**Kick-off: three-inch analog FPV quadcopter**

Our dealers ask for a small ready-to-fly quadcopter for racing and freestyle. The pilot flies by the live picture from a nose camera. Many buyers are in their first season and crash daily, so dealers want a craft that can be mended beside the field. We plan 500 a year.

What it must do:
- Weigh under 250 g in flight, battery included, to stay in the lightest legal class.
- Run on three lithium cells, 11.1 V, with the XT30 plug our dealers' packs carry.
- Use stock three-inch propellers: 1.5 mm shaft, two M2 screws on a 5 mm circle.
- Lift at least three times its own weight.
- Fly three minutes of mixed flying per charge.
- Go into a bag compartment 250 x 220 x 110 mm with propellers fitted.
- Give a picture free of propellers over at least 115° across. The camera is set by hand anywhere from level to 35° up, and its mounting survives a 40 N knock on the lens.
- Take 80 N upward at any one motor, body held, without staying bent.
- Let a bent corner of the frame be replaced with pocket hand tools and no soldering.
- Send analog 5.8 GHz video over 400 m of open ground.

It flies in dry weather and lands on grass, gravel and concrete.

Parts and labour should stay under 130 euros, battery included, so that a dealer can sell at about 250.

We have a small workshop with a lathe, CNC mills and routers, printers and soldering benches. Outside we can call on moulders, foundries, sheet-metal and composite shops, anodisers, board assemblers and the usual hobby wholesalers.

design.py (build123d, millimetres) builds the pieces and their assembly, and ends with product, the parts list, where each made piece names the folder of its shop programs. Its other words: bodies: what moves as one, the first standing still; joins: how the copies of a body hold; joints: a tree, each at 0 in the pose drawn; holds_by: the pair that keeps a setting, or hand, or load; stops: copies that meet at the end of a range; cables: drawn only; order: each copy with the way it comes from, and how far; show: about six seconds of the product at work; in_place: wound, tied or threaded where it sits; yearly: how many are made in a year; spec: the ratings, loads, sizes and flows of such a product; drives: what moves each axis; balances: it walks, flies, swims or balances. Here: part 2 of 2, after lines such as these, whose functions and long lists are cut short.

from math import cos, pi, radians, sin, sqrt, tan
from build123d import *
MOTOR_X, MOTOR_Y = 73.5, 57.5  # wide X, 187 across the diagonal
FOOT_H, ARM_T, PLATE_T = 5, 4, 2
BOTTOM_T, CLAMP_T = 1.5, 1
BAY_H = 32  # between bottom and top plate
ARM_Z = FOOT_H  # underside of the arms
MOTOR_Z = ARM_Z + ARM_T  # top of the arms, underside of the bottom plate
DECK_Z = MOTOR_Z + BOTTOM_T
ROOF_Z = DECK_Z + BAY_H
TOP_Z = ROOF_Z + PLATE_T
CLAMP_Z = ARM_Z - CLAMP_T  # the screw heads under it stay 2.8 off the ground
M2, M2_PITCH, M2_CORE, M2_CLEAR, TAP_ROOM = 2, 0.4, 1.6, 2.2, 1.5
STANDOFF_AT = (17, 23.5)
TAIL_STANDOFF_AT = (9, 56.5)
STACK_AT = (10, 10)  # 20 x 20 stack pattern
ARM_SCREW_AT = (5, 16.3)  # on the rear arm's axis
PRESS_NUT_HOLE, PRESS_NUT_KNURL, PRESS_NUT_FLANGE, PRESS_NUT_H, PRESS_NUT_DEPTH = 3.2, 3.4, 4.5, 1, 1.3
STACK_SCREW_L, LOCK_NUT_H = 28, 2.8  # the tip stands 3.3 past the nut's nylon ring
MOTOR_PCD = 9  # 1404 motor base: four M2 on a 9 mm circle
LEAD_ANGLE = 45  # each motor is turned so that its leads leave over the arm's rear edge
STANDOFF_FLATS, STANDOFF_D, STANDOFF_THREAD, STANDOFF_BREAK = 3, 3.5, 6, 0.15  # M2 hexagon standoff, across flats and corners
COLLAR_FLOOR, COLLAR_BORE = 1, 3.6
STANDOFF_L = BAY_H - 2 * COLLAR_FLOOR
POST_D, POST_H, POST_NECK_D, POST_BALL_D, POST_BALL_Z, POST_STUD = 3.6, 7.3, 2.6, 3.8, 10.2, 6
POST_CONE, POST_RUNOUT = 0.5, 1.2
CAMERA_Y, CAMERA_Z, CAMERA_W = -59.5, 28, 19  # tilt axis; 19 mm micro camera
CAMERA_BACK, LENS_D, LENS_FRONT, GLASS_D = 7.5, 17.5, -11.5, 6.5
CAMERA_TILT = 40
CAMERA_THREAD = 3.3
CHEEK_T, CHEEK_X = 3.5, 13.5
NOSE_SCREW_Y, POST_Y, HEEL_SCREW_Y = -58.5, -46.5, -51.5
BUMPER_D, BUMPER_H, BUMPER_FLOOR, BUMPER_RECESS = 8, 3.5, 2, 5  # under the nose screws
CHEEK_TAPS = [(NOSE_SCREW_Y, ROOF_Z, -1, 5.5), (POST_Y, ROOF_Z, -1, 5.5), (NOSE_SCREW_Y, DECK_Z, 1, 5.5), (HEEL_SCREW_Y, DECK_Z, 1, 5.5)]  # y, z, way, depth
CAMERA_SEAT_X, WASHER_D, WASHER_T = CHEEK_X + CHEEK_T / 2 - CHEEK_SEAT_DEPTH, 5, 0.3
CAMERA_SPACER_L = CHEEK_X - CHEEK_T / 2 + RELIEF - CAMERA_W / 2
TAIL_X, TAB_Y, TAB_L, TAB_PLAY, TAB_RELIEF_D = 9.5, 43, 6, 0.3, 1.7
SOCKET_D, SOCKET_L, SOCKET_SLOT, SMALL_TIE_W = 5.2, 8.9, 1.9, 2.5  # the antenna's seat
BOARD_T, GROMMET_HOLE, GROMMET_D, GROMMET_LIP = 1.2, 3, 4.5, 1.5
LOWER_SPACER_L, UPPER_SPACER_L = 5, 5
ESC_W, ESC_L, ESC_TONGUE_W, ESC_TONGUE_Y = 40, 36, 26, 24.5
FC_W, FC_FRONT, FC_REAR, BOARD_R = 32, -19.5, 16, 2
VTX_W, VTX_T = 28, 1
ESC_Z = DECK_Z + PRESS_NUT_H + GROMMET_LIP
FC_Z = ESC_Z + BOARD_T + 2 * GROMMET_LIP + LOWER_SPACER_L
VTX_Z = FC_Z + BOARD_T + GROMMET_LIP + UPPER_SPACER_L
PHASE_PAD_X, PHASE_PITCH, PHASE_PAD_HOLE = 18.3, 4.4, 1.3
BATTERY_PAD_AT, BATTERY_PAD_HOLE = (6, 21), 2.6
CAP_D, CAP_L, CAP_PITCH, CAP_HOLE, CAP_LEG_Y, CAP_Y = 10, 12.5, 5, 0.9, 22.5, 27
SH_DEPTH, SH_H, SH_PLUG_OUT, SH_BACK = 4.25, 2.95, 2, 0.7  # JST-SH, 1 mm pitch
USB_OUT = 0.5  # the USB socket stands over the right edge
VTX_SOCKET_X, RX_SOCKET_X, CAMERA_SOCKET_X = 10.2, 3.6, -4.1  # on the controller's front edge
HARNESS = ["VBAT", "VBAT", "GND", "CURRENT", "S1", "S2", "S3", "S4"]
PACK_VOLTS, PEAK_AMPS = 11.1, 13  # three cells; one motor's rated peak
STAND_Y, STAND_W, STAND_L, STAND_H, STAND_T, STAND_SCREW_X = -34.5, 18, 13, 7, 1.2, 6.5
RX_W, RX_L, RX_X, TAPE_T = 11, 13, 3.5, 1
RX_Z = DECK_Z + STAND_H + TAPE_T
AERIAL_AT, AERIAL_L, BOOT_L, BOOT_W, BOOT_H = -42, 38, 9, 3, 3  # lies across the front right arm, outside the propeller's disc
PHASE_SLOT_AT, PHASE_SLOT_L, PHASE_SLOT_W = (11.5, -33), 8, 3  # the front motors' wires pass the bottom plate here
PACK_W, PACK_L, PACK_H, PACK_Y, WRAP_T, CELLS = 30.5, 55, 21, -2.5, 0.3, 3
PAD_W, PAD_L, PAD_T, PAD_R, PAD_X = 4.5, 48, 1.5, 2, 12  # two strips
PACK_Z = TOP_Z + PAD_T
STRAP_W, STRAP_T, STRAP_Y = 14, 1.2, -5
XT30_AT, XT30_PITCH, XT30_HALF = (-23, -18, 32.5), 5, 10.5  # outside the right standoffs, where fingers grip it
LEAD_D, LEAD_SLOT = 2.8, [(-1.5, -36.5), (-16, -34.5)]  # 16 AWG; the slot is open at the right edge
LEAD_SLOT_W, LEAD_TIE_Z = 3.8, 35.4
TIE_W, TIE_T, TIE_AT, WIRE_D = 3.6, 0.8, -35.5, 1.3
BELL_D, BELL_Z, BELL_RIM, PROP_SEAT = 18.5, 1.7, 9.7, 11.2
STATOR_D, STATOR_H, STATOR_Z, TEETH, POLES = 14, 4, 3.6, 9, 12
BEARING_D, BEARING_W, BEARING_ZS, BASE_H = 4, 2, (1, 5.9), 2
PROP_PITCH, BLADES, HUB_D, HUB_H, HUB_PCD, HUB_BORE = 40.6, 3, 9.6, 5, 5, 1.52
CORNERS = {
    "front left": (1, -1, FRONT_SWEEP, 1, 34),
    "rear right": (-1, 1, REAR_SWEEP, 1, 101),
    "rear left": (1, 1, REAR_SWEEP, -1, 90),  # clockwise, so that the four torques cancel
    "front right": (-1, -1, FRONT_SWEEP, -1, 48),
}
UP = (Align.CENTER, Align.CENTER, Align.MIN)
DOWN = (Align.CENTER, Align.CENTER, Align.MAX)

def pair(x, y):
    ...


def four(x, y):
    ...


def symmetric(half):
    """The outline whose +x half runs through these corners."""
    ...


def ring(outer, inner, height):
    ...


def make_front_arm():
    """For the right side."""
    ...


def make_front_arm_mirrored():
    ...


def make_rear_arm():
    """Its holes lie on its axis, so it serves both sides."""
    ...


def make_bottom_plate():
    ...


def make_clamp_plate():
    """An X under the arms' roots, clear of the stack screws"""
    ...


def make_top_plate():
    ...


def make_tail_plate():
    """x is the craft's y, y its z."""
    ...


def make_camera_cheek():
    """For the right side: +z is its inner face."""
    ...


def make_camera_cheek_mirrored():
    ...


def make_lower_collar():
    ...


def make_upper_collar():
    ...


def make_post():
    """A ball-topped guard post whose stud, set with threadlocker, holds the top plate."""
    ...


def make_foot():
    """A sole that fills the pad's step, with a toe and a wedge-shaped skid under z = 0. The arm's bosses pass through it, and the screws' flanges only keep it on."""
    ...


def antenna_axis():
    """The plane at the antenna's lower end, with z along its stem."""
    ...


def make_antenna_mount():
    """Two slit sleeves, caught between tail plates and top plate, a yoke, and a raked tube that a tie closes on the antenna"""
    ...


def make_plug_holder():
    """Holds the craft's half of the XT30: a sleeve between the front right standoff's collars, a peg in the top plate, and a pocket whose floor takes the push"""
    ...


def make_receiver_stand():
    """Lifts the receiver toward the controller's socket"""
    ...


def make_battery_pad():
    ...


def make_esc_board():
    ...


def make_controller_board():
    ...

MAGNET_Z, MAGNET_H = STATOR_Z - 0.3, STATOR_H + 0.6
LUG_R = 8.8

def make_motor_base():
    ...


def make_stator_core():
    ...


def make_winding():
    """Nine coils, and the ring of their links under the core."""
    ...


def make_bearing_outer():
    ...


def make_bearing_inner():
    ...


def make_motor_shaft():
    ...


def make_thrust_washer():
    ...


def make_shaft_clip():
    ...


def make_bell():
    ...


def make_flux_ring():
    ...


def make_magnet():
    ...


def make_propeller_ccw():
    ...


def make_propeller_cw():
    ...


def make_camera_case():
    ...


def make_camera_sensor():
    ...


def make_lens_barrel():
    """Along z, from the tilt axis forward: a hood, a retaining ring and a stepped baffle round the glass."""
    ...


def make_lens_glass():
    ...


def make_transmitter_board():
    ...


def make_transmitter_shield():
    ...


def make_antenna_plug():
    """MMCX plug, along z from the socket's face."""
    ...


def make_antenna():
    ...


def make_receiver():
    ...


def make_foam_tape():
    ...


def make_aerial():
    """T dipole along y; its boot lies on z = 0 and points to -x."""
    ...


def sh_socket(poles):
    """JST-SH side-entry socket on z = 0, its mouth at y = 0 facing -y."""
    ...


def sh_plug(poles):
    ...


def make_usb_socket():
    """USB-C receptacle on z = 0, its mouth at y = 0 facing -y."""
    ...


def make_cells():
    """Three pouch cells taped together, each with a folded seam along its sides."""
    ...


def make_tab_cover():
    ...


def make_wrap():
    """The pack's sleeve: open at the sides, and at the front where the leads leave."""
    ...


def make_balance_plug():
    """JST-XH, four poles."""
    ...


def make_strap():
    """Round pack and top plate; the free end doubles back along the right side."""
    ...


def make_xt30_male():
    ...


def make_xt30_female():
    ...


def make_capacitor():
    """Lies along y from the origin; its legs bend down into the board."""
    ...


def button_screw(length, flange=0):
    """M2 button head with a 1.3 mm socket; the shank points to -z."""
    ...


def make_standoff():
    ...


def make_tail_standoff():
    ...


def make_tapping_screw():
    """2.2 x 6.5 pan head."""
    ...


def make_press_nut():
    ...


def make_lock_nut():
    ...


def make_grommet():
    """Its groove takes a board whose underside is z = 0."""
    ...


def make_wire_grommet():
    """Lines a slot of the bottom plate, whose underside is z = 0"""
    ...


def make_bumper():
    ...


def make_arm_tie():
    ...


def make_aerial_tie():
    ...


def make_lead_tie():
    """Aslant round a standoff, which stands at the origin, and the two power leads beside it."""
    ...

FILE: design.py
def make_antenna_tie():
    with BuildPart() as tie:
        add(ring(SOCKET_D + 2 * TIE_T, SOCKET_D, SMALL_TIE_W))
        with Locations((0, -SOCKET_D / 2 - 1.6, 0)):  # head
            Box(3.2, 2.8, SMALL_TIE_W, align=UP)
    return tie.part


def make_capacitor_tie():
    """Round the capacitor, whose axis is y, and through the bottom plate."""
    r, under = CAP_D / 2, -CAP_D / 2 - BOTTOM_T
    with BuildPart() as tie:
        with BuildSketch(Plane.XZ):
            add(symmetric([(r + TIE_T, under - TIE_T, 1), (r + TIE_T, r + TIE_T, r + TIE_T - 0.1)]))
            add(symmetric([(r, under, 0.2), (r, r, r - 0.1)]), mode=Mode.SUBTRACT)
        extrude(amount=TIE_W / 2, both=True)
        with Locations((0, 0, under)):  # head
            Box(3.2, TIE_W + 1, 3, align=DOWN)
    return tie.part


# ================================================================ Places

def at_motor(corner, z=MOTOR_Z):
    """On a motor's axis, with x outward along its arm."""
    side, end, sweep, _, _ = CORNERS[corner]
    return Location((side * MOTOR_X, end * MOTOR_Y, z), (0, 0, end * sweep if side > 0 else 180 - end * sweep))


def at_rotor(corner, z=MOTOR_Z):
    side, end, _, _, blade = CORNERS[corner]
    return Location((side * MOTOR_X, end * MOTOR_Y, z), (0, 0, blade))


def at_stator(corner, z=MOTOR_Z):
    """Turned so that the leads leave toward the arm's rear edge."""
    return at_motor(corner, z) * Rot(0, 0, -CORNERS[corner][0] * LEAD_ANGLE)


def upright(x):
    """For the side plates: their x along the craft's y, their y up."""
    return Location(Plane.YZ.offset(x))


def standing(points, z):
    return [Pos(x, y, z) for x, y in points]


def hanging(points, z):
    return [Pos(x, y, z) * Rot(180, 0, 0) for x, y in points]


CAMERA = Pos(0, CAMERA_Y, CAMERA_Z)
CAMERA_SIDES = [CAMERA * Rot(0, 90, 0), CAMERA * Rot(0, -90, 0)]
PACK = Pos(0, PACK_Y, PACK_Z)
XT30 = Pos(*XT30_AT) * Rot(0, 90, 0)
BALANCE_PLUG_AT = (-PACK_W / 2 - 2.1, 7, PACK_Z + 7)  # hangs on its short leads beside the pack
TIES = [("rear left", 0), ("rear right", 180)]
AERIAL = at_motor("front right") * Pos(AERIAL_AT, 0, 0)
ESC_TOP, FC_TOP = ESC_Z + BOARD_T, FC_Z + BOARD_T
MINUS_PAD, PLUS_PAD = pair(*BATTERY_PAD_AT)
ESC_SOCKET = Pos(0, SH_BACK - ESC_L / 2, ESC_TOP)
FC_SOCKET = Pos(0, FC_FRONT + SH_BACK, FC_Z) * Rot(0, 180, 0)
VIDEO_SOCKET = Pos(VTX_SOCKET_X, FC_FRONT + SH_BACK, FC_Z) * Rot(0, 180, 0)
RX_SOCKET = Pos(RX_SOCKET_X, FC_FRONT + SH_BACK, FC_TOP)
CAMERA_SOCKET = Pos(CAMERA_SOCKET_X, FC_FRONT + SH_BACK, FC_TOP)
VTX_SOCKET = Pos(3.5, -VTX_W / 2, VTX_Z + VTX_T)
USB_SOCKET = Pos(-FC_W / 2 - USB_OUT, 0, FC_TOP) * Rot(0, 0, -90)
MMCX = Pos(0, VTX_W / 2, VTX_Z + VTX_T + 1.8) * Rot(-90, 0, 0)

if __name__ == "__main__":
    rear_arm, tail_plate, foot, pad = make_rear_arm(), make_tail_plate(), make_foot(), make_battery_pad()
    mid_standoff, tail_standoff, lower_collar, upper_collar, post = make_standoff(), make_tail_standoff(), make_lower_collar(), make_upper_collar(), make_post()
    prop_ccw, prop_cw = make_propeller_ccw(), make_propeller_cw()
    base, core, winding, outer, inner = make_motor_base(), make_stator_core(), make_winding(), make_bearing_outer(), make_bearing_inner()
    shaft, washer, clip, bell, flux_ring, magnet = make_motor_shaft(), make_thrust_washer(), make_shaft_clip(), make_bell(), make_flux_ring(), make_magnet()
    short_screw, long_screw, standoff_screw, stack_screw = (button_screw(length, 4.7) for length in (6, 8, 12, STACK_SCREW_L))
    propeller_screw, camera_screw = (button_screw(length) for length in (7, 8))
    press_nut, lock_nut, grommet, tapping_screw, tie = make_press_nut(), make_lock_nut(), make_grommet(), make_tapping_screw(), make_arm_tie()
    lower_spacer, upper_spacer, camera_spacer = ring(4, M2_CLEAR, LOWER_SPACER_L), ring(4, M2_CLEAR, UPPER_SPACER_L), ring(6, M2_CLEAR, CAMERA_SPACER_L)
    socket_8, socket_4, plug_8, plug_4 = sh_socket(8), sh_socket(4), sh_plug(8), sh_plug(4)
    bumper, wire_grommet, camera_washer = make_bumper(), make_wire_grommet(), ring(WASHER_D, M2_CLEAR, WASHER_T)
    stack, standoffs, nose, tail = four(*STACK_AT), four(*STANDOFF_AT), pair(CHEEK_X, NOSE_SCREW_Y), pair(*TAIL_STANDOFF_AT)

    assembly = Compound(children=[
        Pos(0, 0, MOTOR_Z) * make_bottom_plate(),  # Bottom plate-1
        Pos(0, 0, CLAMP_Z) * make_clamp_plate(),  # Clamp plate-1
        Pos(0, 0, ROOF_Z) * make_top_plate(),  # Top plate-1
        at_motor("front right", ARM_Z) * make_front_arm(),  # Front arm-1
        at_motor("front left", ARM_Z) * make_front_arm_mirrored(),  # Front arm mirrored-1
        *[at_motor(c, ARM_Z) * rear_arm for c in ("rear left", "rear right")],  # Rear arm
        upright(-CHEEK_X) * make_camera_cheek(),  # Camera cheek-1
        upright(CHEEK_X) * make_camera_cheek_mirrored(),  # Camera cheek mirrored-1
        *[upright(x) * tail_plate for x in (TAIL_X, -TAIL_X)],  # Tail plate
        *[p * mid_standoff for p in standing(standoffs, DECK_Z + COLLAR_FLOOR)],  # Standoff
        *[p * tail_standoff for p in standing(tail, DECK_Z)],  # Tail standoff
        *[p * lower_collar for p in standing(standoffs, DECK_Z)],  # Lower collar
        *[p * upper_collar for p in hanging(standoffs, ROOF_Z)],  # Upper collar
        *[p * post for p in standing(pair(CHEEK_X, POST_Y) + tail[:1], TOP_Z)],  # Post
        *[p * press_nut for p in standing(stack + four(*ARM_SCREW_AT), DECK_Z)],  # Press nut
        *[p * long_screw for p in hanging(four(*ARM_SCREW_AT), CLAMP_Z)],  # Arm screw
        *[p * standoff_screw for p in hanging(standoffs, CLAMP_Z)],  # Standoff screw
        *[p * stack_screw for p in hanging(stack, MOTOR_Z)],  # Stack screw
        *[p * short_screw for p in hanging(pair(CHEEK_X, HEEL_SCREW_Y) + tail, MOTOR_Z)],  # Frame screw
        *[p * short_screw for p in standing(standoffs + nose + tail[1:], TOP_Z)],  # Frame screw
        *[p * wire_grommet for p in standing(pair(*PHASE_SLOT_AT), MOTOR_Z)],  # Wire grommet
        *[p * bumper for p in hanging(nose, MOTOR_Z)],  # Nose bumper
        *[p * long_screw for p in hanging(nose, MOTOR_Z - BUMPER_FLOOR)],  # Bumper screw
        *[at_motor(c, ARM_Z) * foot for c in CORNERS],  # Foot
        *[at_motor(c, ARM_Z) * p * Rot(180, 0, 0) * short_screw for c in CORNERS for p in PolarLocations(MOTOR_PCD / 2, 4)],  # Motor screw
        *[at_stator(c) * base for c in CORNERS],  # Motor base
        *[at_stator(c) * core for c in CORNERS],  # Stator core
        *[at_stator(c) * winding for c in CORNERS],  # Winding
        *[at_motor(c, MOTOR_Z + z) * outer for c in CORNERS for z in BEARING_ZS],  # Bearing outer ring
        *[at_rotor(c, MOTOR_Z + z) * inner for c in CORNERS for z in BEARING_ZS],  # Bearing inner ring
        *[at_rotor(c) * shaft for c in CORNERS],  # Motor shaft
        *[at_rotor(c, MOTOR_Z + BEARING_ZS[0] - 0.2) * washer for c in CORNERS],  # Thrust washer
        *[at_rotor(c, MOTOR_Z + BEARING_ZS[0] - 0.5) * clip for c in CORNERS],  # Shaft clip
        *[at_rotor(c) * bell for c in CORNERS],  # Bell
        *[at_rotor(c, MOTOR_Z + MAGNET_Z - 0.6) * flux_ring for c in CORNERS],  # Flux ring
        *[at_rotor(c) * p * magnet for c in CORNERS for p in PolarLocations(0, POLES)],  # Magnet
        *[at_rotor(c, MOTOR_Z + PROP_SEAT) * prop_ccw for c in ("front left", "rear right")],  # Propeller CCW
        *[at_rotor(c, MOTOR_Z + PROP_SEAT) * prop_cw for c in ("rear left", "front right")],  # Propeller CW
        *[at_rotor(c, MOTOR_Z + PROP_SEAT + HUB_H) * p * propeller_screw for c in CORNERS for p in PolarLocations(HUB_PCD / 2, 2)],  # Propeller screw
        *[at_motor(c, ARM_Z) * Pos(TIE_AT, 0, 0) * Rot(0, 0, turn) * tie for c, turn in TIES],  # Arm tie
        Pos(0, 0, ESC_Z) * make_esc_board(),  # ESC board-1
        Pos(0, 0, FC_Z) * make_controller_board(),  # Controller board-1
        *[p * grommet for z in (ESC_Z, FC_Z) for p in standing(stack, z)],  # Grommet
        *[p * lower_spacer for p in standing(stack, ESC_TOP + GROMMET_LIP)],  # Lower spacer
        *[p * upper_spacer for p in standing(stack, FC_TOP + GROMMET_LIP)],  # Upper spacer
        Pos(0, 0, VTX_Z) * make_transmitter_board(),  # Transmitter board-1
        Pos(0, 0, VTX_Z + VTX_T) * make_transmitter_shield(),  # Transmitter shield-1
        VTX_SOCKET * socket_4,  # Transmitter socket-1
        *[p * lock_nut for p in standing(stack, VTX_Z + VTX_T)],  # Stack nut
        *[p * socket_8 for p in (ESC_SOCKET, FC_SOCKET)],  # Harness socket
        *[p * plug_8 for p in (ESC_SOCKET, FC_SOCKET)],  # Harness plug
        *[p * socket_4 for p in (VIDEO_SOCKET, RX_SOCKET)],  # Four-pole socket
        *[p * plug_4 for p in (VIDEO_SOCKET, RX_SOCKET, VTX_SOCKET)],  # Four-pole plug
        CAMERA_SOCKET * sh_socket(3),  # Camera socket-1
        CAMERA_SOCKET * sh_plug(3),  # Camera plug-1
        USB_SOCKET * make_usb_socket(),  # USB socket-1
        Pos(0, CAP_Y, DECK_Z + CAP_D / 2) * make_capacitor(),  # Capacitor-1
        Pos(0, CAP_Y + CAP_L / 2, DECK_Z + CAP_D / 2) * make_capacitor_tie(),  # Capacitor tie-1
        Pos(0, STAND_Y, DECK_Z) * make_receiver_stand(),  # Receiver stand-1
        *[p * tapping_screw for p in hanging(pair(STAND_SCREW_X, STAND_Y), MOTOR_Z)],  # Stand screw
        Pos(RX_X, STAND_Y, DECK_Z + STAND_H) * make_foam_tape(),  # Foam tape-1
        Pos(RX_X, STAND_Y, RX_Z) * make_receiver(),  # Receiver-1
        AERIAL * make_aerial(),  # Receiver aerial-1
        AERIAL * Pos(-BOOT_L / 2, 0, -ARM_T) * Rot(0, 0, 180) * make_aerial_tie(),  # Aerial tie-1
        CAMERA * make_camera_case(),  # Camera case-1
        CAMERA * make_camera_sensor(),  # Camera sensor-1
        CAMERA * Rot(90, 0, 0) * make_lens_barrel(),  # Lens barrel-1
        CAMERA * Rot(90, 0, 0) * make_lens_glass(),  # Lens glass-1
        *[p * Pos(0, 0, CAMERA_W / 2) * camera_spacer for p in CAMERA_SIDES],  # Camera spacer
        *[p * Pos(0, 0, CAMERA_SEAT_X) * camera_washer for p in CAMERA_SIDES],  # Camera washer
        *[p * Pos(0, 0, CAMERA_SEAT_X + WASHER_T) * camera_screw for p in CAMERA_SIDES],  # Camera screw
        make_antenna_mount(),  # Antenna mount-1
        make_antenna(),  # Antenna-1
        antenna_axis().offset(0.3).location * make_antenna_tie(),  # Antenna tie-1
        MMCX * make_antenna_plug(),  # Antenna plug-1
        *[p * pad for p in standing(pair(PAD_X, PACK_Y), TOP_Z)],  # Battery pad
        PACK * make_cells(),  # Cells-1
        PACK * make_tab_cover(),  # Tab cover-1
        PACK * make_wrap(),  # Pack wrap-1
        Pos(*BALANCE_PLUG_AT) * make_balance_plug(),  # Balance plug-1
        Pos(0, STRAP_Y, ROOF_Z) * make_strap(),  # Strap-1
        XT30 * make_xt30_female(),  # Pack plug-1
        XT30 * make_xt30_male(),  # Power plug-1
        make_plug_holder(),  # Plug holder-1
        Pos(*STANDOFF_AT, LEAD_TIE_Z) * Rot(45, 0, 0) * make_lead_tie(),  # Lead tie-1
    ])


# ================================================================ Product

def copies(name, *numbers):
    """Copies by number; with one number n, the first n."""
    return [f"{name}-{k}" for k in (range(1, numbers[0] + 1) if len(numbers) == 1 else numbers)]


def of_motor(k, **counts):
    """The k-th motor's copies (k from 0) of pieces that it has so many of."""
    return [f"{name.replace('_', ' ')}-{k * n + i + 1}" for name, n in counts.items() for i in range(n)]


def stator(k):
    return of_motor(k, Motor_base=1, Stator_core=1, Winding=1, Bearing_outer_ring=2)


def rotor(k):
    return of_motor(k, Bell=1, Flux_ring=1, Magnet=POLES, Motor_shaft=1, Bearing_inner_ring=2, Thrust_washer=1, Shaft_clip=1)


def thread(male, start, end, d=M2, pitch=M2_PITCH):
    return {"male": male, "d": d, "pitch": pitch, "from": list(start), "to": list(end)}


def made(folder, material, finish, **more):
    return {"folder": folder, "material": material, "finish": finish, **more}


def bought(name, material, finish, grams, **more):
    return {"bought": name, "material": material, "finish": finish, "grams": grams, **more}


def screw(length, head="flanged button head", finish="blackened steel"):
    return bought(f"{head} socket screw M2x{length} with nylon locking patch", "steel", finish, round(0.08 + 0.02 * length, 2), threads=[thread(True, (0, 0, 0), (0, 0, -length))])


def standoff_threads(length):
    return [thread(False, (0, 0, 0), (0, 0, STANDOFF_THREAD)), thread(False, (0, 0, length), (0, 0, length - STANDOFF_THREAD))]


def lead(d, finish, corners, start="frame"):
    """A cable from corner to corner, bent at a little over three diameters' radius."""
    points = [Vector(c) for c in corners]
    ways = [(b - a).normalized() for a, b in zip(points, points[1:])]
    through = [(points[0], ways[0])]
    for point, before, after in zip(points[1:], ways, ways[1:]):
        cut = BEND * d * tan(radians(before.get_angle(after)) / 2)
        through += [(point - before * cut, before), (point + after * cut, after)]
    through.append((points[-1], ways[-1]))
    return {"d": d, "finish": finish, "through": [[start if k < 3 else "frame", list(p), list(w)] for k, (p, w) in enumerate(through)]}


def spot(place, x, y, z):
    return (place * Pos(x, y, z)).position


def pole(socket, k, poles, out=0):
    """Where wire k leaves a JST-SH plug."""
    return spot(socket, k - (poles - 1) / 2, -SH_PLUG_OUT - out, SH_H / 2)


def xt30_lead(pole, end, out=0):
    """Where the plus (1) or minus (-1) lead leaves the pack's (-1) or the craft's (1) half of the XT30."""
    return spot(XT30, pole * XT30_PITCH / 2, end * (XT30_HALF + out), 0)


def phase_wire(corner, k):
    """From the ESC's pad along the underside of the arm, over the foot's heel and round the arm's rear edge to the motor's lug; wire 0 lies at the front edge."""
    side, end, *_ = CORNERS[corner]
    pad_y, pad_z, under = (k + 0.5) * PHASE_PITCH, ESC_TOP + WIRE_D / 2, ARM_Z - WIRE_D / 2
    arm, lug, across, beside = at_motor(corner, 0), at_stator(corner), -side * (4.6 - 1.4 * k), side * 1.4 * (1 - k)
    if end > 0:  # over the edge of the bottom plate
        way = [(PHASE_PAD_X, pad_y, pad_z), (25.5 - 1.2 * k, pad_y + 7 - 1.7 * k, pad_z), (31.5 - 2 * k, 22.5 - 1.1 * k, under)]
    else:  # past the standoff, and down through the slot
        x, y, z = PHASE_SLOT_AT[0], PHASE_SLOT_AT[1] + 1.5 * (k - 1), 18.5 - 1.4 * k
        way = [(PHASE_PAD_X, -pad_y, pad_z), (16.5 + 0.7 * k, -pad_y - 3.5, 18.5 - 0.7 * k), (x, -19.5, z), (x, y, z), (x, y, under)]
    way = [(side * x, y, z) for x, y, z in way]
    way += [spot(arm, (-49 if end > 0 else -55) - k, across, under), spot(arm, -17.8 - 1.1 * k, across, under), spot(arm, -10.2 - 2.2 * k, side * (9.5 - 0.6 * k), under),
            spot(lug, -LUG_R - 2.7 - 0.7 * k, beside, 0.7), spot(lug, -LUG_R, beside, 0.7)]
    return lead(WIRE_D, ((BLUE, RED, BLACK) if corner == "front left" else (RED, BLUE, BLACK))[k], way)


def harness_wire(k):
    """A slack loop under the receiver's stand, which lets the controller float on its grommets and be lifted off."""
    low, high = pole(ESC_SOCKET, k, 8), pole(FC_SOCKET, 7 - k, 8)
    loop = [(low.X, y, z) for y, z in ((-22, low.Z), (-26, 11.6), (-34, 11.6), (-34, 15.5), (-27, 15.5), (-23.5, high.Z))]
    return lead(0.6, {"VBAT": RED, "GND": BLACK}.get(HARNESS[k], WHITE), [low, *loop, high])


BEND = 3.1
RED, BLACK, BLUE, YELLOW, WHITE = "#d8291c rubber", "black rubber", "#1b4a78 rubber", "#d9b21c rubber", "light grey rubber"
CARBON, CARBON_LOOK = "phenolic laminate", "#262728 plastic"
FRAME_ALLOY, FRAME_LOOK = "aluminium 7075-T6", "#262728 anodised"
ALUMINIUM, BLUE_LOOK, BLACK_LOOK = "aluminium 6061-T6", "#2496cf anodised", "#2b2c2d anodised"
MOTOR = "brushless outrunner motor 1404, 3800 KV, 3S, 13 A"
CAMERA_UNIT = "analog micro FPV camera 19 mm, 5 V 0.6 W, 2.1 mm lens, brass M2 inserts"
PACK_UNIT = "LiPo battery pack 3S 11.1 V 750 mAh 95C with XT30 and balance lead"
VTX_UNIT = "video transmitter 5.8 GHz 25-800 mW, 5 V, 20 x 20, MMCX"
ANTENNA_UNIT = "5.8 GHz antenna with MMCX lead"
CHEEK_THREADS = [thread(False, (y, z, 0), (y, z + way * depth, 0)) for y, z, way, depth in CHEEK_TAPS]
CHEEKS = ["Camera cheek mirrored-1", "Camera cheek-1"]  # left, right
PROPS = copies("Propeller CCW", 2) + copies("Propeller CW", 2)
CAMERA_COPIES = ["Camera case-1", "Camera sensor-1", "Lens barrel-1", "Lens glass-1"]
PACK_FRONT = PACK_Y - PACK_L / 2 + WRAP_T
TIED_X = STANDOFF_AT[0] + (STANDOFF_FLATS + LEAD_D) / 2 + 0.2  # the power leads pass the rear left standoff
ABOVE, BELOW, AHEAD, BEHIND = [0, 0, 1], [0, 0, -1], [0, -1, 0], [0, 1, 0]


def put(names, way, travel):
    return {"put": names, "from": way, "travel": travel}


product = {
    "name": "Three-inch analog FPV quadcopter",
    "yearly": 500,
    "pieces": {
        "Bottom plate": made("bottom_plate", FRAME_ALLOY, FRAME_LOOK),
        "Clamp plate": made("clamp_plate", FRAME_ALLOY, FRAME_LOOK),
        "Top plate": made("top_plate", CARBON, CARBON_LOOK),
        "Front arm": made("front_arm", FRAME_ALLOY, FRAME_LOOK),
        "Front arm mirrored": made("front_arm_mirrored", FRAME_ALLOY, FRAME_LOOK),
        "Rear arm": made("rear_arm", FRAME_ALLOY, FRAME_LOOK),
        "Tail plate": made("tail_plate", CARBON, CARBON_LOOK),
        "Camera cheek": made("camera_cheek", ALUMINIUM, BLACK_LOOK, threads=CHEEK_THREADS),
        "Camera cheek mirrored": made("camera_cheek_mirrored", ALUMINIUM, BLACK_LOOK, threads=CHEEK_THREADS),
        "Lower collar": made("lower_collar", ALUMINIUM, BLUE_LOOK),
        "Upper collar": made("upper_collar", ALUMINIUM, BLUE_LOOK),
        "Post": made("post", ALUMINIUM, BLACK_LOOK, threads=[thread(True, (0, 0, -POST_RUNOUT), (0, 0, -POST_STUD))]),
        "Foot": made("foot", "TPU", "#202020 plastic"),
        "Plug holder": made("plug_holder", "PA12", "black plastic"),
        "Antenna mount": made("antenna_mount", "PA12", "black plastic"),
        "Receiver stand": made("receiver_stand", "PA12", "black plastic"),
        "Battery pad": made("battery_pad", "rubber CR", "black rubber"),
        "ESC board": made("esc_board", "FR4", "black plastic"),
        "Controller board": made("controller_board", "FR4", "black plastic"),
        "Propeller CCW": bought("three-blade propeller 3 x 1.6 inch, anticlockwise, 1.5 mm T-mount, balanced", "PC", "#8e9092 plastic", 1.2),
        "Propeller CW": bought("three-blade propeller 3 x 1.6 inch, clockwise, 1.5 mm T-mount, balanced", "PC", "#8e9092 plastic", 1.2),
        "Standoff": bought(f"hexagon standoff M2 x {STANDOFF_L}, female both ends", "aluminium", "#4a4b4c anodised", 0.55, threads=standoff_threads(STANDOFF_L)),
        "Tail standoff": bought(f"hexagon standoff M2 x {BAY_H}, female both ends", "aluminium", BLACK_LOOK, 0.6, threads=standoff_threads(BAY_H)),
        "Motor base": bought(MOTOR, "aluminium", "black paint", 1, threads=[thread(False, p.position, p.position + (0, 0, BASE_H)) for p in PolarLocations(MOTOR_PCD / 2, 4, 45)]),
        "Stator core": bought(MOTOR, "electrical steel", "steel", 1.9),
        "Winding": bought(MOTOR, "copper", "copper", 1.6),
        "Bearing outer ring": bought(MOTOR, "bearing steel", "steel", 0.08),
        "Bearing inner ring": bought(MOTOR, "bearing steel", "steel", 0.04),
        "Motor shaft": bought(MOTOR, "stainless steel", "steel", 0.2),
        "Thrust washer": bought(MOTOR, "brass", "brass", 0.003),
        "Shaft clip": bought(MOTOR, "spring steel", "blackened steel", 0.01),
        "Bell": bought(MOTOR, "aluminium", "#d4d5d6 paint", 1.3, threads=[thread(False, p.position + (0, 0, PROP_SEAT), p.position + (0, 0, BELL_RIM - 0.7)) for p in PolarLocations(HUB_PCD / 2, 4)]),
        "Flux ring": bought(MOTOR, "steel", "steel", 1.9),
        "Magnet": bought(MOTOR, "neodymium", "nickel", 0.08),
        "Camera case": bought(CAMERA_UNIT, "ABS", "black plastic", 3, threads=[thread(False, (s * CAMERA_W / 2, 0, 0), (s * (CAMERA_W / 2 - CAMERA_THREAD), 0, 0)) for s in (1, -1)]
                              + [thread(False, (0, -5.5, 0), (0, 0, 0), 12, 0.5)]),
        "Camera sensor": bought(CAMERA_UNIT, "FR4", "green plastic", 1.2),
        "Lens barrel": bought(CAMERA_UNIT, "aluminium", "#2b2c2d paint", 2.5, threads=[thread(True, (0, 0, 5.5), (0, 0, 0), 12, 0.5)]),
        "Lens glass": bought(CAMERA_UNIT, "glass", "#30343a plastic", 1.3),
        "Transmitter board": bought(VTX_UNIT, "FR4", "#3a3b36 plastic", 5),
        "Transmitter shield": bought(VTX_UNIT, "nickel silver", "nickel", 0.7),
        "Transmitter socket": bought(VTX_UNIT, "PA6", "white plastic", 0.1),
        "Antenna": bought(ANTENNA_UNIT, "ABS", "#262728 plastic", 4),
        "Antenna plug": bought("MMCX plug", "brass", "gold", 0.4),  # comes crimped on the antenna's lead; listed apart
        "Receiver": bought("radio receiver 2.4 GHz, 5 V, serial output", "FR4", "#3a3b36 plastic", 1),
        "Receiver aerial": bought("2.4 GHz T aerial with 40 mm U.FL lead", "PVC", "black plastic", 0.8),
        "Foam tape": bought("double-sided foam tape 10 x 12 x 1", "foam", "dark grey rubber", 0.1),
        "Cells": bought(PACK_UNIT, "aluminium laminate", "#dcdcda plastic", 63),
        "Tab cover": bought(PACK_UNIT, "PET", "#dcdcda plastic", 3),
        "Pack wrap": bought(PACK_UNIT, "PVC", "#2e2e30 plastic", 2),
        "Pack plug": bought("XT30 plug, female, 30 A", "PA6", "black plastic", 1),  # it and the balance plug come on the pack; listed apart
        "Power plug": bought("XT30 plug, male, 30 A", "PA6", "black plastic", 1),
        "Balance plug": bought("JST-XH plug, 4 poles", "PA6", "white plastic", 0.4),
        "Strap": bought("hook-and-loop battery strap 14 x 200", "fabric", "#232325 fabric", 3),
        "Capacitor": bought("low-ESR electrolytic capacitor 470 uF 25 V, 10 x 12.5", "aluminium", "black plastic", 1.6),
        "Harness socket": bought("JST-SH socket SM08B", "PA6", "#d8d4c4 plastic", 0.2),
        "Four-pole socket": bought("JST-SH socket SM04B", "PA6", "#d8d4c4 plastic", 0.1),
        "Camera socket": bought("JST-SH socket SM03B", "PA6", "#d8d4c4 plastic", 0.1),
        "Harness plug": bought("JST-SH plug SHR-08V", "PA6", "white plastic", 0.1),
        "Four-pole plug": bought("JST-SH plug SHR-04V", "PA6", "white plastic", 0.05),
        "Camera plug": bought("JST-SH plug SHR-03V", "PA6", "white plastic", 0.05),
        "USB socket": bought("USB-C socket, 16 pins", "stainless steel", "nickel", 0.7),
        "Grommet": bought("damping grommet M2 for a 3 mm hole", "silicone", "#2f7fc0 rubber", 0.05),
        "Wire grommet": bought("oval cable grommet for a slot 8 x 3 in 1.5 mm sheet", "silicone", "black rubber", 0.06),
        "Nose bumper": bought("recessed bumper 8 x 3.5 for M2", "PA6", "black plastic", 0.15),
        "Lower spacer": bought("black nylon spacer M2 x 5", "PA6", "black plastic", 0.05),
        "Upper spacer": bought("natural nylon spacer M2 x 5", "PA6", "light grey plastic", 0.05),
        "Camera spacer": bought("nylon spacer M2 x 4, 6 across", "PA6", "black plastic", 0.11),
        "Arm tie": bought("cable tie 3.6 mm", "PA6", "black plastic", 0.2, flexible=True),
        "Antenna tie": bought("cable tie 2.5 mm", "PA6", "black plastic", 0.1, flexible=True),
        "Aerial tie": bought("cable tie 2.5 mm, 80 long", "PA6", "black plastic", 0.1, flexible=True),
        "Lead tie": bought("cable tie 2.5 mm, 60 long", "PA6", "clear", 0.1, flexible=True),
        "Capacitor tie": bought("cable tie 3.6 mm, short", "PA6", "black plastic", 0.2, flexible=True),
        "Press nut": bought("knurled press nut M2", "steel", "zinc steel", 0.15, threads=[thread(False, (0, 0, PRESS_NUT_H), (0, 0, -PRESS_NUT_DEPTH))]),
        "Camera washer": {"bought": "ISO7089 M2", "finish": "blackened steel"},
        "Stack nut": bought("nylon-insert lock nut M2, 2.8 high", "steel", "zinc steel", 0.19, threads=[thread(False, (0, 0, 0), (0, 0, LOCK_NUT_H))]),
        "Stand screw": {"bought": "TAPPING 2.2x6.5", "finish": "blackened steel"},
        "Frame screw": screw(6),
        "Arm screw": screw(8),
        "Bumper screw": screw(8),
        "Standoff screw": screw(12),
        "Stack screw": screw(STACK_SCREW_L),
        "Motor screw": screw(6),  # all sixteen alike, on metal seats: 2 in the base, 0.6 short of the coils
        "Propeller screw": screw(7, "plated button head", "nickel"),
        "Camera screw": screw(8, "button head"),
    },
    "bodies": {
        "frame": ["Bottom plate-1"],
        **{f"{c} rotor": rotor(k) + [PROPS[k]] + of_motor(k, Propeller_screw=2) for k, c in enumerate(CORNERS)},
        "camera": CAMERA_COPIES + copies("Camera screw", 2) + copies("Camera spacer", 2),
    },
    "joins": [
        *[[nut, "Bottom plate-1", "press"] for nut in copies("Press nut", 8)],
        # The mount's slit sleeves and tube spring open and grip
        *[[f"Tail standoff-{k}", "Antenna mount-1", "press"] for k in (1, 2)],
        ["Antenna-1", "Antenna mount-1", "press"],
        ["Harness socket-1", "ESC board-1", "solder"],
        ["Capacitor-1", "ESC board-1", "solder"],
        *[[s, "Controller board-1", "solder"] for s in ("Harness socket-2", "Four-pole socket-1", "Four-pole socket-2", "Camera socket-1", "USB socket-1")],
        # Plugs hold in their sockets by their own spring contacts and part by hand
        ["Antenna plug-1", "Transmitter board-1", "press"],
        *[[f"{kind} plug-{k}", f"{kind} socket-{k}", "press"] for kind, k in (("Harness", 1), ("Harness", 2), ("Four-pole", 1), ("Four-pole", 2), ("Camera", 1))],
        ["Four-pole plug-3", "Transmitter socket-1", "press"],
        ["Pack plug-1", "Power plug-1", "press"],
        ["Power plug-1", "Plug holder-1", "glue"],
        # Tape and pads are self-adhesive.
        ["Foam tape-1", "Receiver stand-1", "glue"],
        ["Receiver-1", "Foam tape-1", "glue"],
        *[[pad, "Top plate-1", "glue"] for pad in copies("Battery pad", 2)],
        ["Strap-1", "Top plate-1", "tie"],  # closed by hook and loop, opened for each change of pack
        ["Strap-1", "Pack wrap-1", "tie"],
        *[[f"Arm tie-{k}", f"Rear arm-{k}", "tie"] for k in (1, 2)],
        *[["Aerial tie-1", held, "tie"] for held in ("Front arm-1", "Receiver aerial-1")],
        ["Lead tie-1", "Standoff-1", "tie"],
        ["Capacitor tie-1", "Capacitor-1", "tie"],
        ["Antenna tie-1", "Antenna mount-1", "tie"],
    ],
    "joints": [
        *[{"name": f"{c} rotor", "type": "hinge", "on": "frame", "moves": f"{c} rotor", "at": list(at_rotor(c).position), "axis": [0, 0, 1]} for c in CORNERS],
        {"name": "camera tilt", "type": "hinge", "on": "frame", "moves": "camera", "at": list(CAMERA.position), "axis": [-1, 0, 0], "range": [0, CAMERA_TILT],
         "holds_by": ["Camera spacer-2", "Camera cheek-1"]},  # each screw squeezes its cheek between washer and spacer
    ],
    "stops": [{"joint": "camera tilt", "at": angle, "between": ["Camera case-1", cheek]} for angle in (0, CAMERA_TILT) for cheek in CHEEKS],
    # Direct drive, 2.5 mN m per ampere: 8 A rated, 13 A peak; 42,000 rpm unloaded at 11.1 V.
    # With its propeller a motor hovers at 18,000 rpm and gives about 2.1 N at 34,000 rpm and 6.6 A.
    "drives": [{"joint": f"{c} rotor", "by": [f"Stator core-{k}", f"Bell-{k}"], "rated": 0.02, "peak": 0.033, "speed": 252000} for k, c in enumerate(CORNERS, 1)],
    "balances": True,

    # Pack rail: 3S LiPo, 11.1 V, about 5 A in hover and 27 A at full throttle; 16 AWG leads and a 30 A XT30 to the ESC's rear pads and the capacitor.
    # A 0.5 milliohm shunt on the ESC reads the pack current; the controller throttles back above the plug's 30 A, so the four motors never peak together.
    # Motors: 13 A peak each, from the ESC's four bridges by three 24 AWG phase wires; no brake or encoder, the ESC reads the back-EMF.
    # Harness, eight wires, 30 mm: two for the pack rail, ground, the current reading and four throttle signals between ESC and controller; a 2 A fuse on the ESC guards it.
    # 5 V rail: the controller's converter, 2 A; transmitter 0.8 A (four-core lead), camera 0.12 A (three wires), receiver 0.1 A (four wires).
    # 3.3 V rails: a regulator on each board, 0.1 A, for the processors and the gyro.
    # As on all such craft, the pack has no fuse or cut-off of its own: the controller reads its voltage and warns in the video.
    # Stop: the radio's arming switch, or loss of signal, stops the bridges; the XT30 plug isolates everything.
    "cables": [
        *[phase_wire(c, k) for c in CORNERS for k in range(3)],
        lead(LEAD_D, RED, [(6.5, PACK_FRONT, 57.5), (-4.5, -36.5, 56.5), (-3.5, -36.5, 30), xt30_lead(1, -1, 9.5), xt30_lead(1, -1)]),
        lead(LEAD_D, BLACK, [(0.5, PACK_FRONT, 57.5), (-7.5, -35, 56.5), (-7, -35.5, 41.5), xt30_lead(-1, -1, 11), xt30_lead(-1, -1)]),
        lead(LEAD_D, RED, [xt30_lead(1, 1), xt30_lead(1, 1, 9.5), (-8, 1.5, 36.5), (TIED_X, 6.5, 38.5), (TIED_X, 34.5, 36.5), (1, 31, 36), (-7, 23.5, 31), (*PLUS_PAD, 22), (*PLUS_PAD, ESC_TOP)]),
        lead(LEAD_D, BLACK, [xt30_lead(-1, 1), xt30_lead(-1, 1, 12), (TIED_X, 6, 34.5), (TIED_X, 32, 34.5), (6, 30.5, 27), (*MINUS_PAD, 21), (*MINUS_PAD, ESC_TOP)]),
        *[harness_wire(k) for k in range(len(HARNESS))],
        *[lead(0.7, colour, [spot(CAMERA, k - 1, CAMERA_BACK + 2, 4.5), spot(CAMERA, k - 1, CAMERA_BACK + 6, 4.5), (k - 1, -40, 24), (k - 3, -32, 30), pole(CAMERA_SOCKET, k, 3, 4), pole(CAMERA_SOCKET, k, 3)], "camera")
          for k, colour in enumerate((YELLOW, BLACK, RED))],
        *[lead(0.7, colour, [(RX_SOCKET_X + k - 1.5, STAND_Y + RX_L / 2 - 1, RX_Z + 1), pole(RX_SOCKET, k, 4, 8.2), pole(RX_SOCKET, k, 4)]) for k, colour in enumerate((BLACK, RED, WHITE, BLUE))],
        lead(2.2, BLACK, [pole(VIDEO_SOCKET, 1.5, 4), pole(VIDEO_SOCKET, 1.5, 4, 5.5), (14.5, -31, 20.5), (14.8, -43.5, 15), (14, -43, 38), (3.5, -24, 33), pole(VTX_SOCKET, 1.5, 4)]),
        lead(1.8, BLACK, [spot(MMCX, 0, 0, 5), spot(MMCX, 0, 0, 10), antenna_axis().origin - antenna_axis().z_dir * 6, antenna_axis().origin]),
        lead(1.1, BLACK, [(RX_X - 4.8, STAND_Y - 4.5, RX_Z + 2.2), (-13, -39, 20), (-19, -33, 13.5), spot(AERIAL, -BOOT_L - 5, 0, BOOT_H / 2), spot(AERIAL, -BOOT_L, 0, BOOT_H / 2)]),
        *[lead(0.9, BLACK, [(-PACK_W / 2 + WRAP_T, PACK_Y + PACK_L / 2 - 5, z), (BALANCE_PLUG_AT[0], PACK_Y + PACK_L / 2 - 6.5, z), (BALANCE_PLUG_AT[0], BALANCE_PLUG_AT[1] + 1.75, z)])
          for z in (BALANCE_PLUG_AT[2] + 2.5 * (k - 1.5) for k in range(4))],
    ],
    "order": [
        {"put": ["Bottom plate-1"]},
        put(copies("Press nut", 8) + copies("Wire grommet", 2), ABOVE, 10),
        put(copies("Stack screw", 4), BELOW, 30),
        *[put([name], BELOW, 10) for name in ("Front arm-1", "Front arm mirrored-1", *copies("Rear arm", 2))],
        put(["Clamp plate-1"], BELOW, 10),
        put(copies("Arm screw", 4), BELOW, 15),
        # Each standoff comes in its collar, and is held by its flats while its screw is driven.
        *[step for k in range(1, 5) for step in (
            {"group": f"standoff {k}", "steps": [{"put": [f"Lower collar-{k}"]}, put([f"Standoff-{k}"], ABOVE, 10)]},
            put([f"@standoff {k}"], ABOVE, 30), put([f"Standoff screw-{k}"], BELOW, 15))],
        *[put(stator(k) + rotor(k), ABOVE, 20) for k in range(4)],
        put(copies("Foot", 4), BELOW, 10),
        put(copies("Motor screw", 16), BELOW, 15),
        {"group": "ESC", "steps": [{"put": ["ESC board-1"]}, put(["Harness socket-1"], ABOVE, 10), put(["Capacitor-1"], ABOVE, 15), put(copies("Grommet", 4), ABOVE, 10),
                                   put(["Harness plug-1"], AHEAD, 4)]},
        put(["@ESC"], ABOVE, 35),  # then the phase wires are soldered to it
        {"put": ["Capacitor tie-1"], "in_place": "tied"},
        {"put": copies("Arm tie", 2), "in_place": "tied"},
        put(copies("Lower spacer", 4), ABOVE, 30),
        {"group": "controller", "steps": [
            {"put": ["Controller board-1"]}, put(["Harness socket-2", "Four-pole socket-1"], BELOW, 10),
            put(["Four-pole socket-2", "Camera socket-1", "USB socket-1"], ABOVE, 10), put(copies("Grommet", 5, 6, 7, 8), ABOVE, 10)]},
        put(["@controller"], ABOVE, 30),
        put(["Harness plug-2", "Four-pole plug-1"], AHEAD, 5),  # the front bay is still empty
        put(copies("Upper spacer", 4), ABOVE, 20),
        put(["Transmitter board-1", "Transmitter shield-1", "Transmitter socket-1"], ABOVE, 20),
        put(copies("Stack nut", 4), ABOVE, 15),
        put(["Four-pole plug-3"], AHEAD, 5),
        put(["Receiver stand-1"], ABOVE, 35),
        put(copies("Stand screw", 2), BELOW, 15),
        put(["Foam tape-1"], ABOVE, 30),
        put(["Receiver-1"], ABOVE, 30),
        put(["Four-pole plug-2"], AHEAD, 4),
        put(["Receiver aerial-1"], ABOVE, 10),
        {"put": ["Aerial tie-1"], "in_place": "tied"},
        {"group": "nose", "steps": [
            {"put": CAMERA_COPIES},
            *[put([name], [side, 0, 0], 15) for names in (copies("Camera spacer", 2), CHEEKS, copies("Camera washer", 2), copies("Camera screw", 2)) for name, side in zip(names, (1, -1))]]},
        put(["@nose"], ABOVE, 40),
        put(copies("Nose bumper", 2), BELOW, 10),
        put(copies("Frame screw", 2) + copies("Bumper screw", 2), BELOW, 15),
        put(["Camera plug-1"], AHEAD, 4),
        *[step for k in (1, 2) for step in (put([f"Tail standoff-{k}"], ABOVE, 35), put([f"Frame screw-{k + 2}"], BELOW, 15))],
        put(copies("Tail plate", 2), ABOVE, 40),
        # The antenna's lead goes through the mount's side slot, so its plug is never threaded.
        {"group": "antenna", "steps": [{"put": ["Antenna mount-1"]}, put(["Antenna-1"], list(antenna_axis().z_dir), 12), {"put": ["Antenna tie-1"], "in_place": "tied"}]},
        put(["@antenna"], ABOVE, 15),
        put(["Antenna plug-1"], BEHIND, 4),
        {"group": "power lead", "steps": [{"put": ["Plug holder-1"]}, put(["Power plug-1"], AHEAD, 12)]},
        put(["@power lead"], ABOVE, 25),  # then its leads are soldered to the ESC
        {"put": ["Lead tie-1"], "in_place": "tied"},
        put(copies("Upper collar", 4), ABOVE, 10),
        put(["Top plate-1"], ABOVE, 15),
        put(copies("Frame screw", *range(5, 12)) + copies("Post", 3), ABOVE, 15),
        *[put([prop], ABOVE, 15) for prop in PROPS],
        put(copies("Propeller screw", 8), ABOVE, 15),
        put(copies("Battery pad", 2), ABOVE, 20),
        put(["Pack wrap-1", "Cells-1", "Tab cover-1"], ABOVE, 30),
        put(["Balance plug-1"], [-1, 0, 0], 15),
        {"put": ["Strap-1"], "in_place": "wound"},
        {"put": ["Pack plug-1"], "path": [[0, -6, 0], [-12, 0, 0]]},  # its leads slip into the top plate's open slot on the way
    ],
    "show": [
        {"move": {"camera tilt": 30}, "seconds": 1},
        {"move": {f"{c} rotor": 360 * CORNERS[c][3] for c in CORNERS}, "seconds": 1.5},
        {"move": {f"{c} rotor": 2880 * CORNERS[c][3] for c in CORNERS}, "seconds": 3, "steady": True},
        {"move": {"camera tilt": 0}, "seconds": 0.8},
    ],
    "spec": {"grams": 248, "volts": PACK_VOLTS},
}
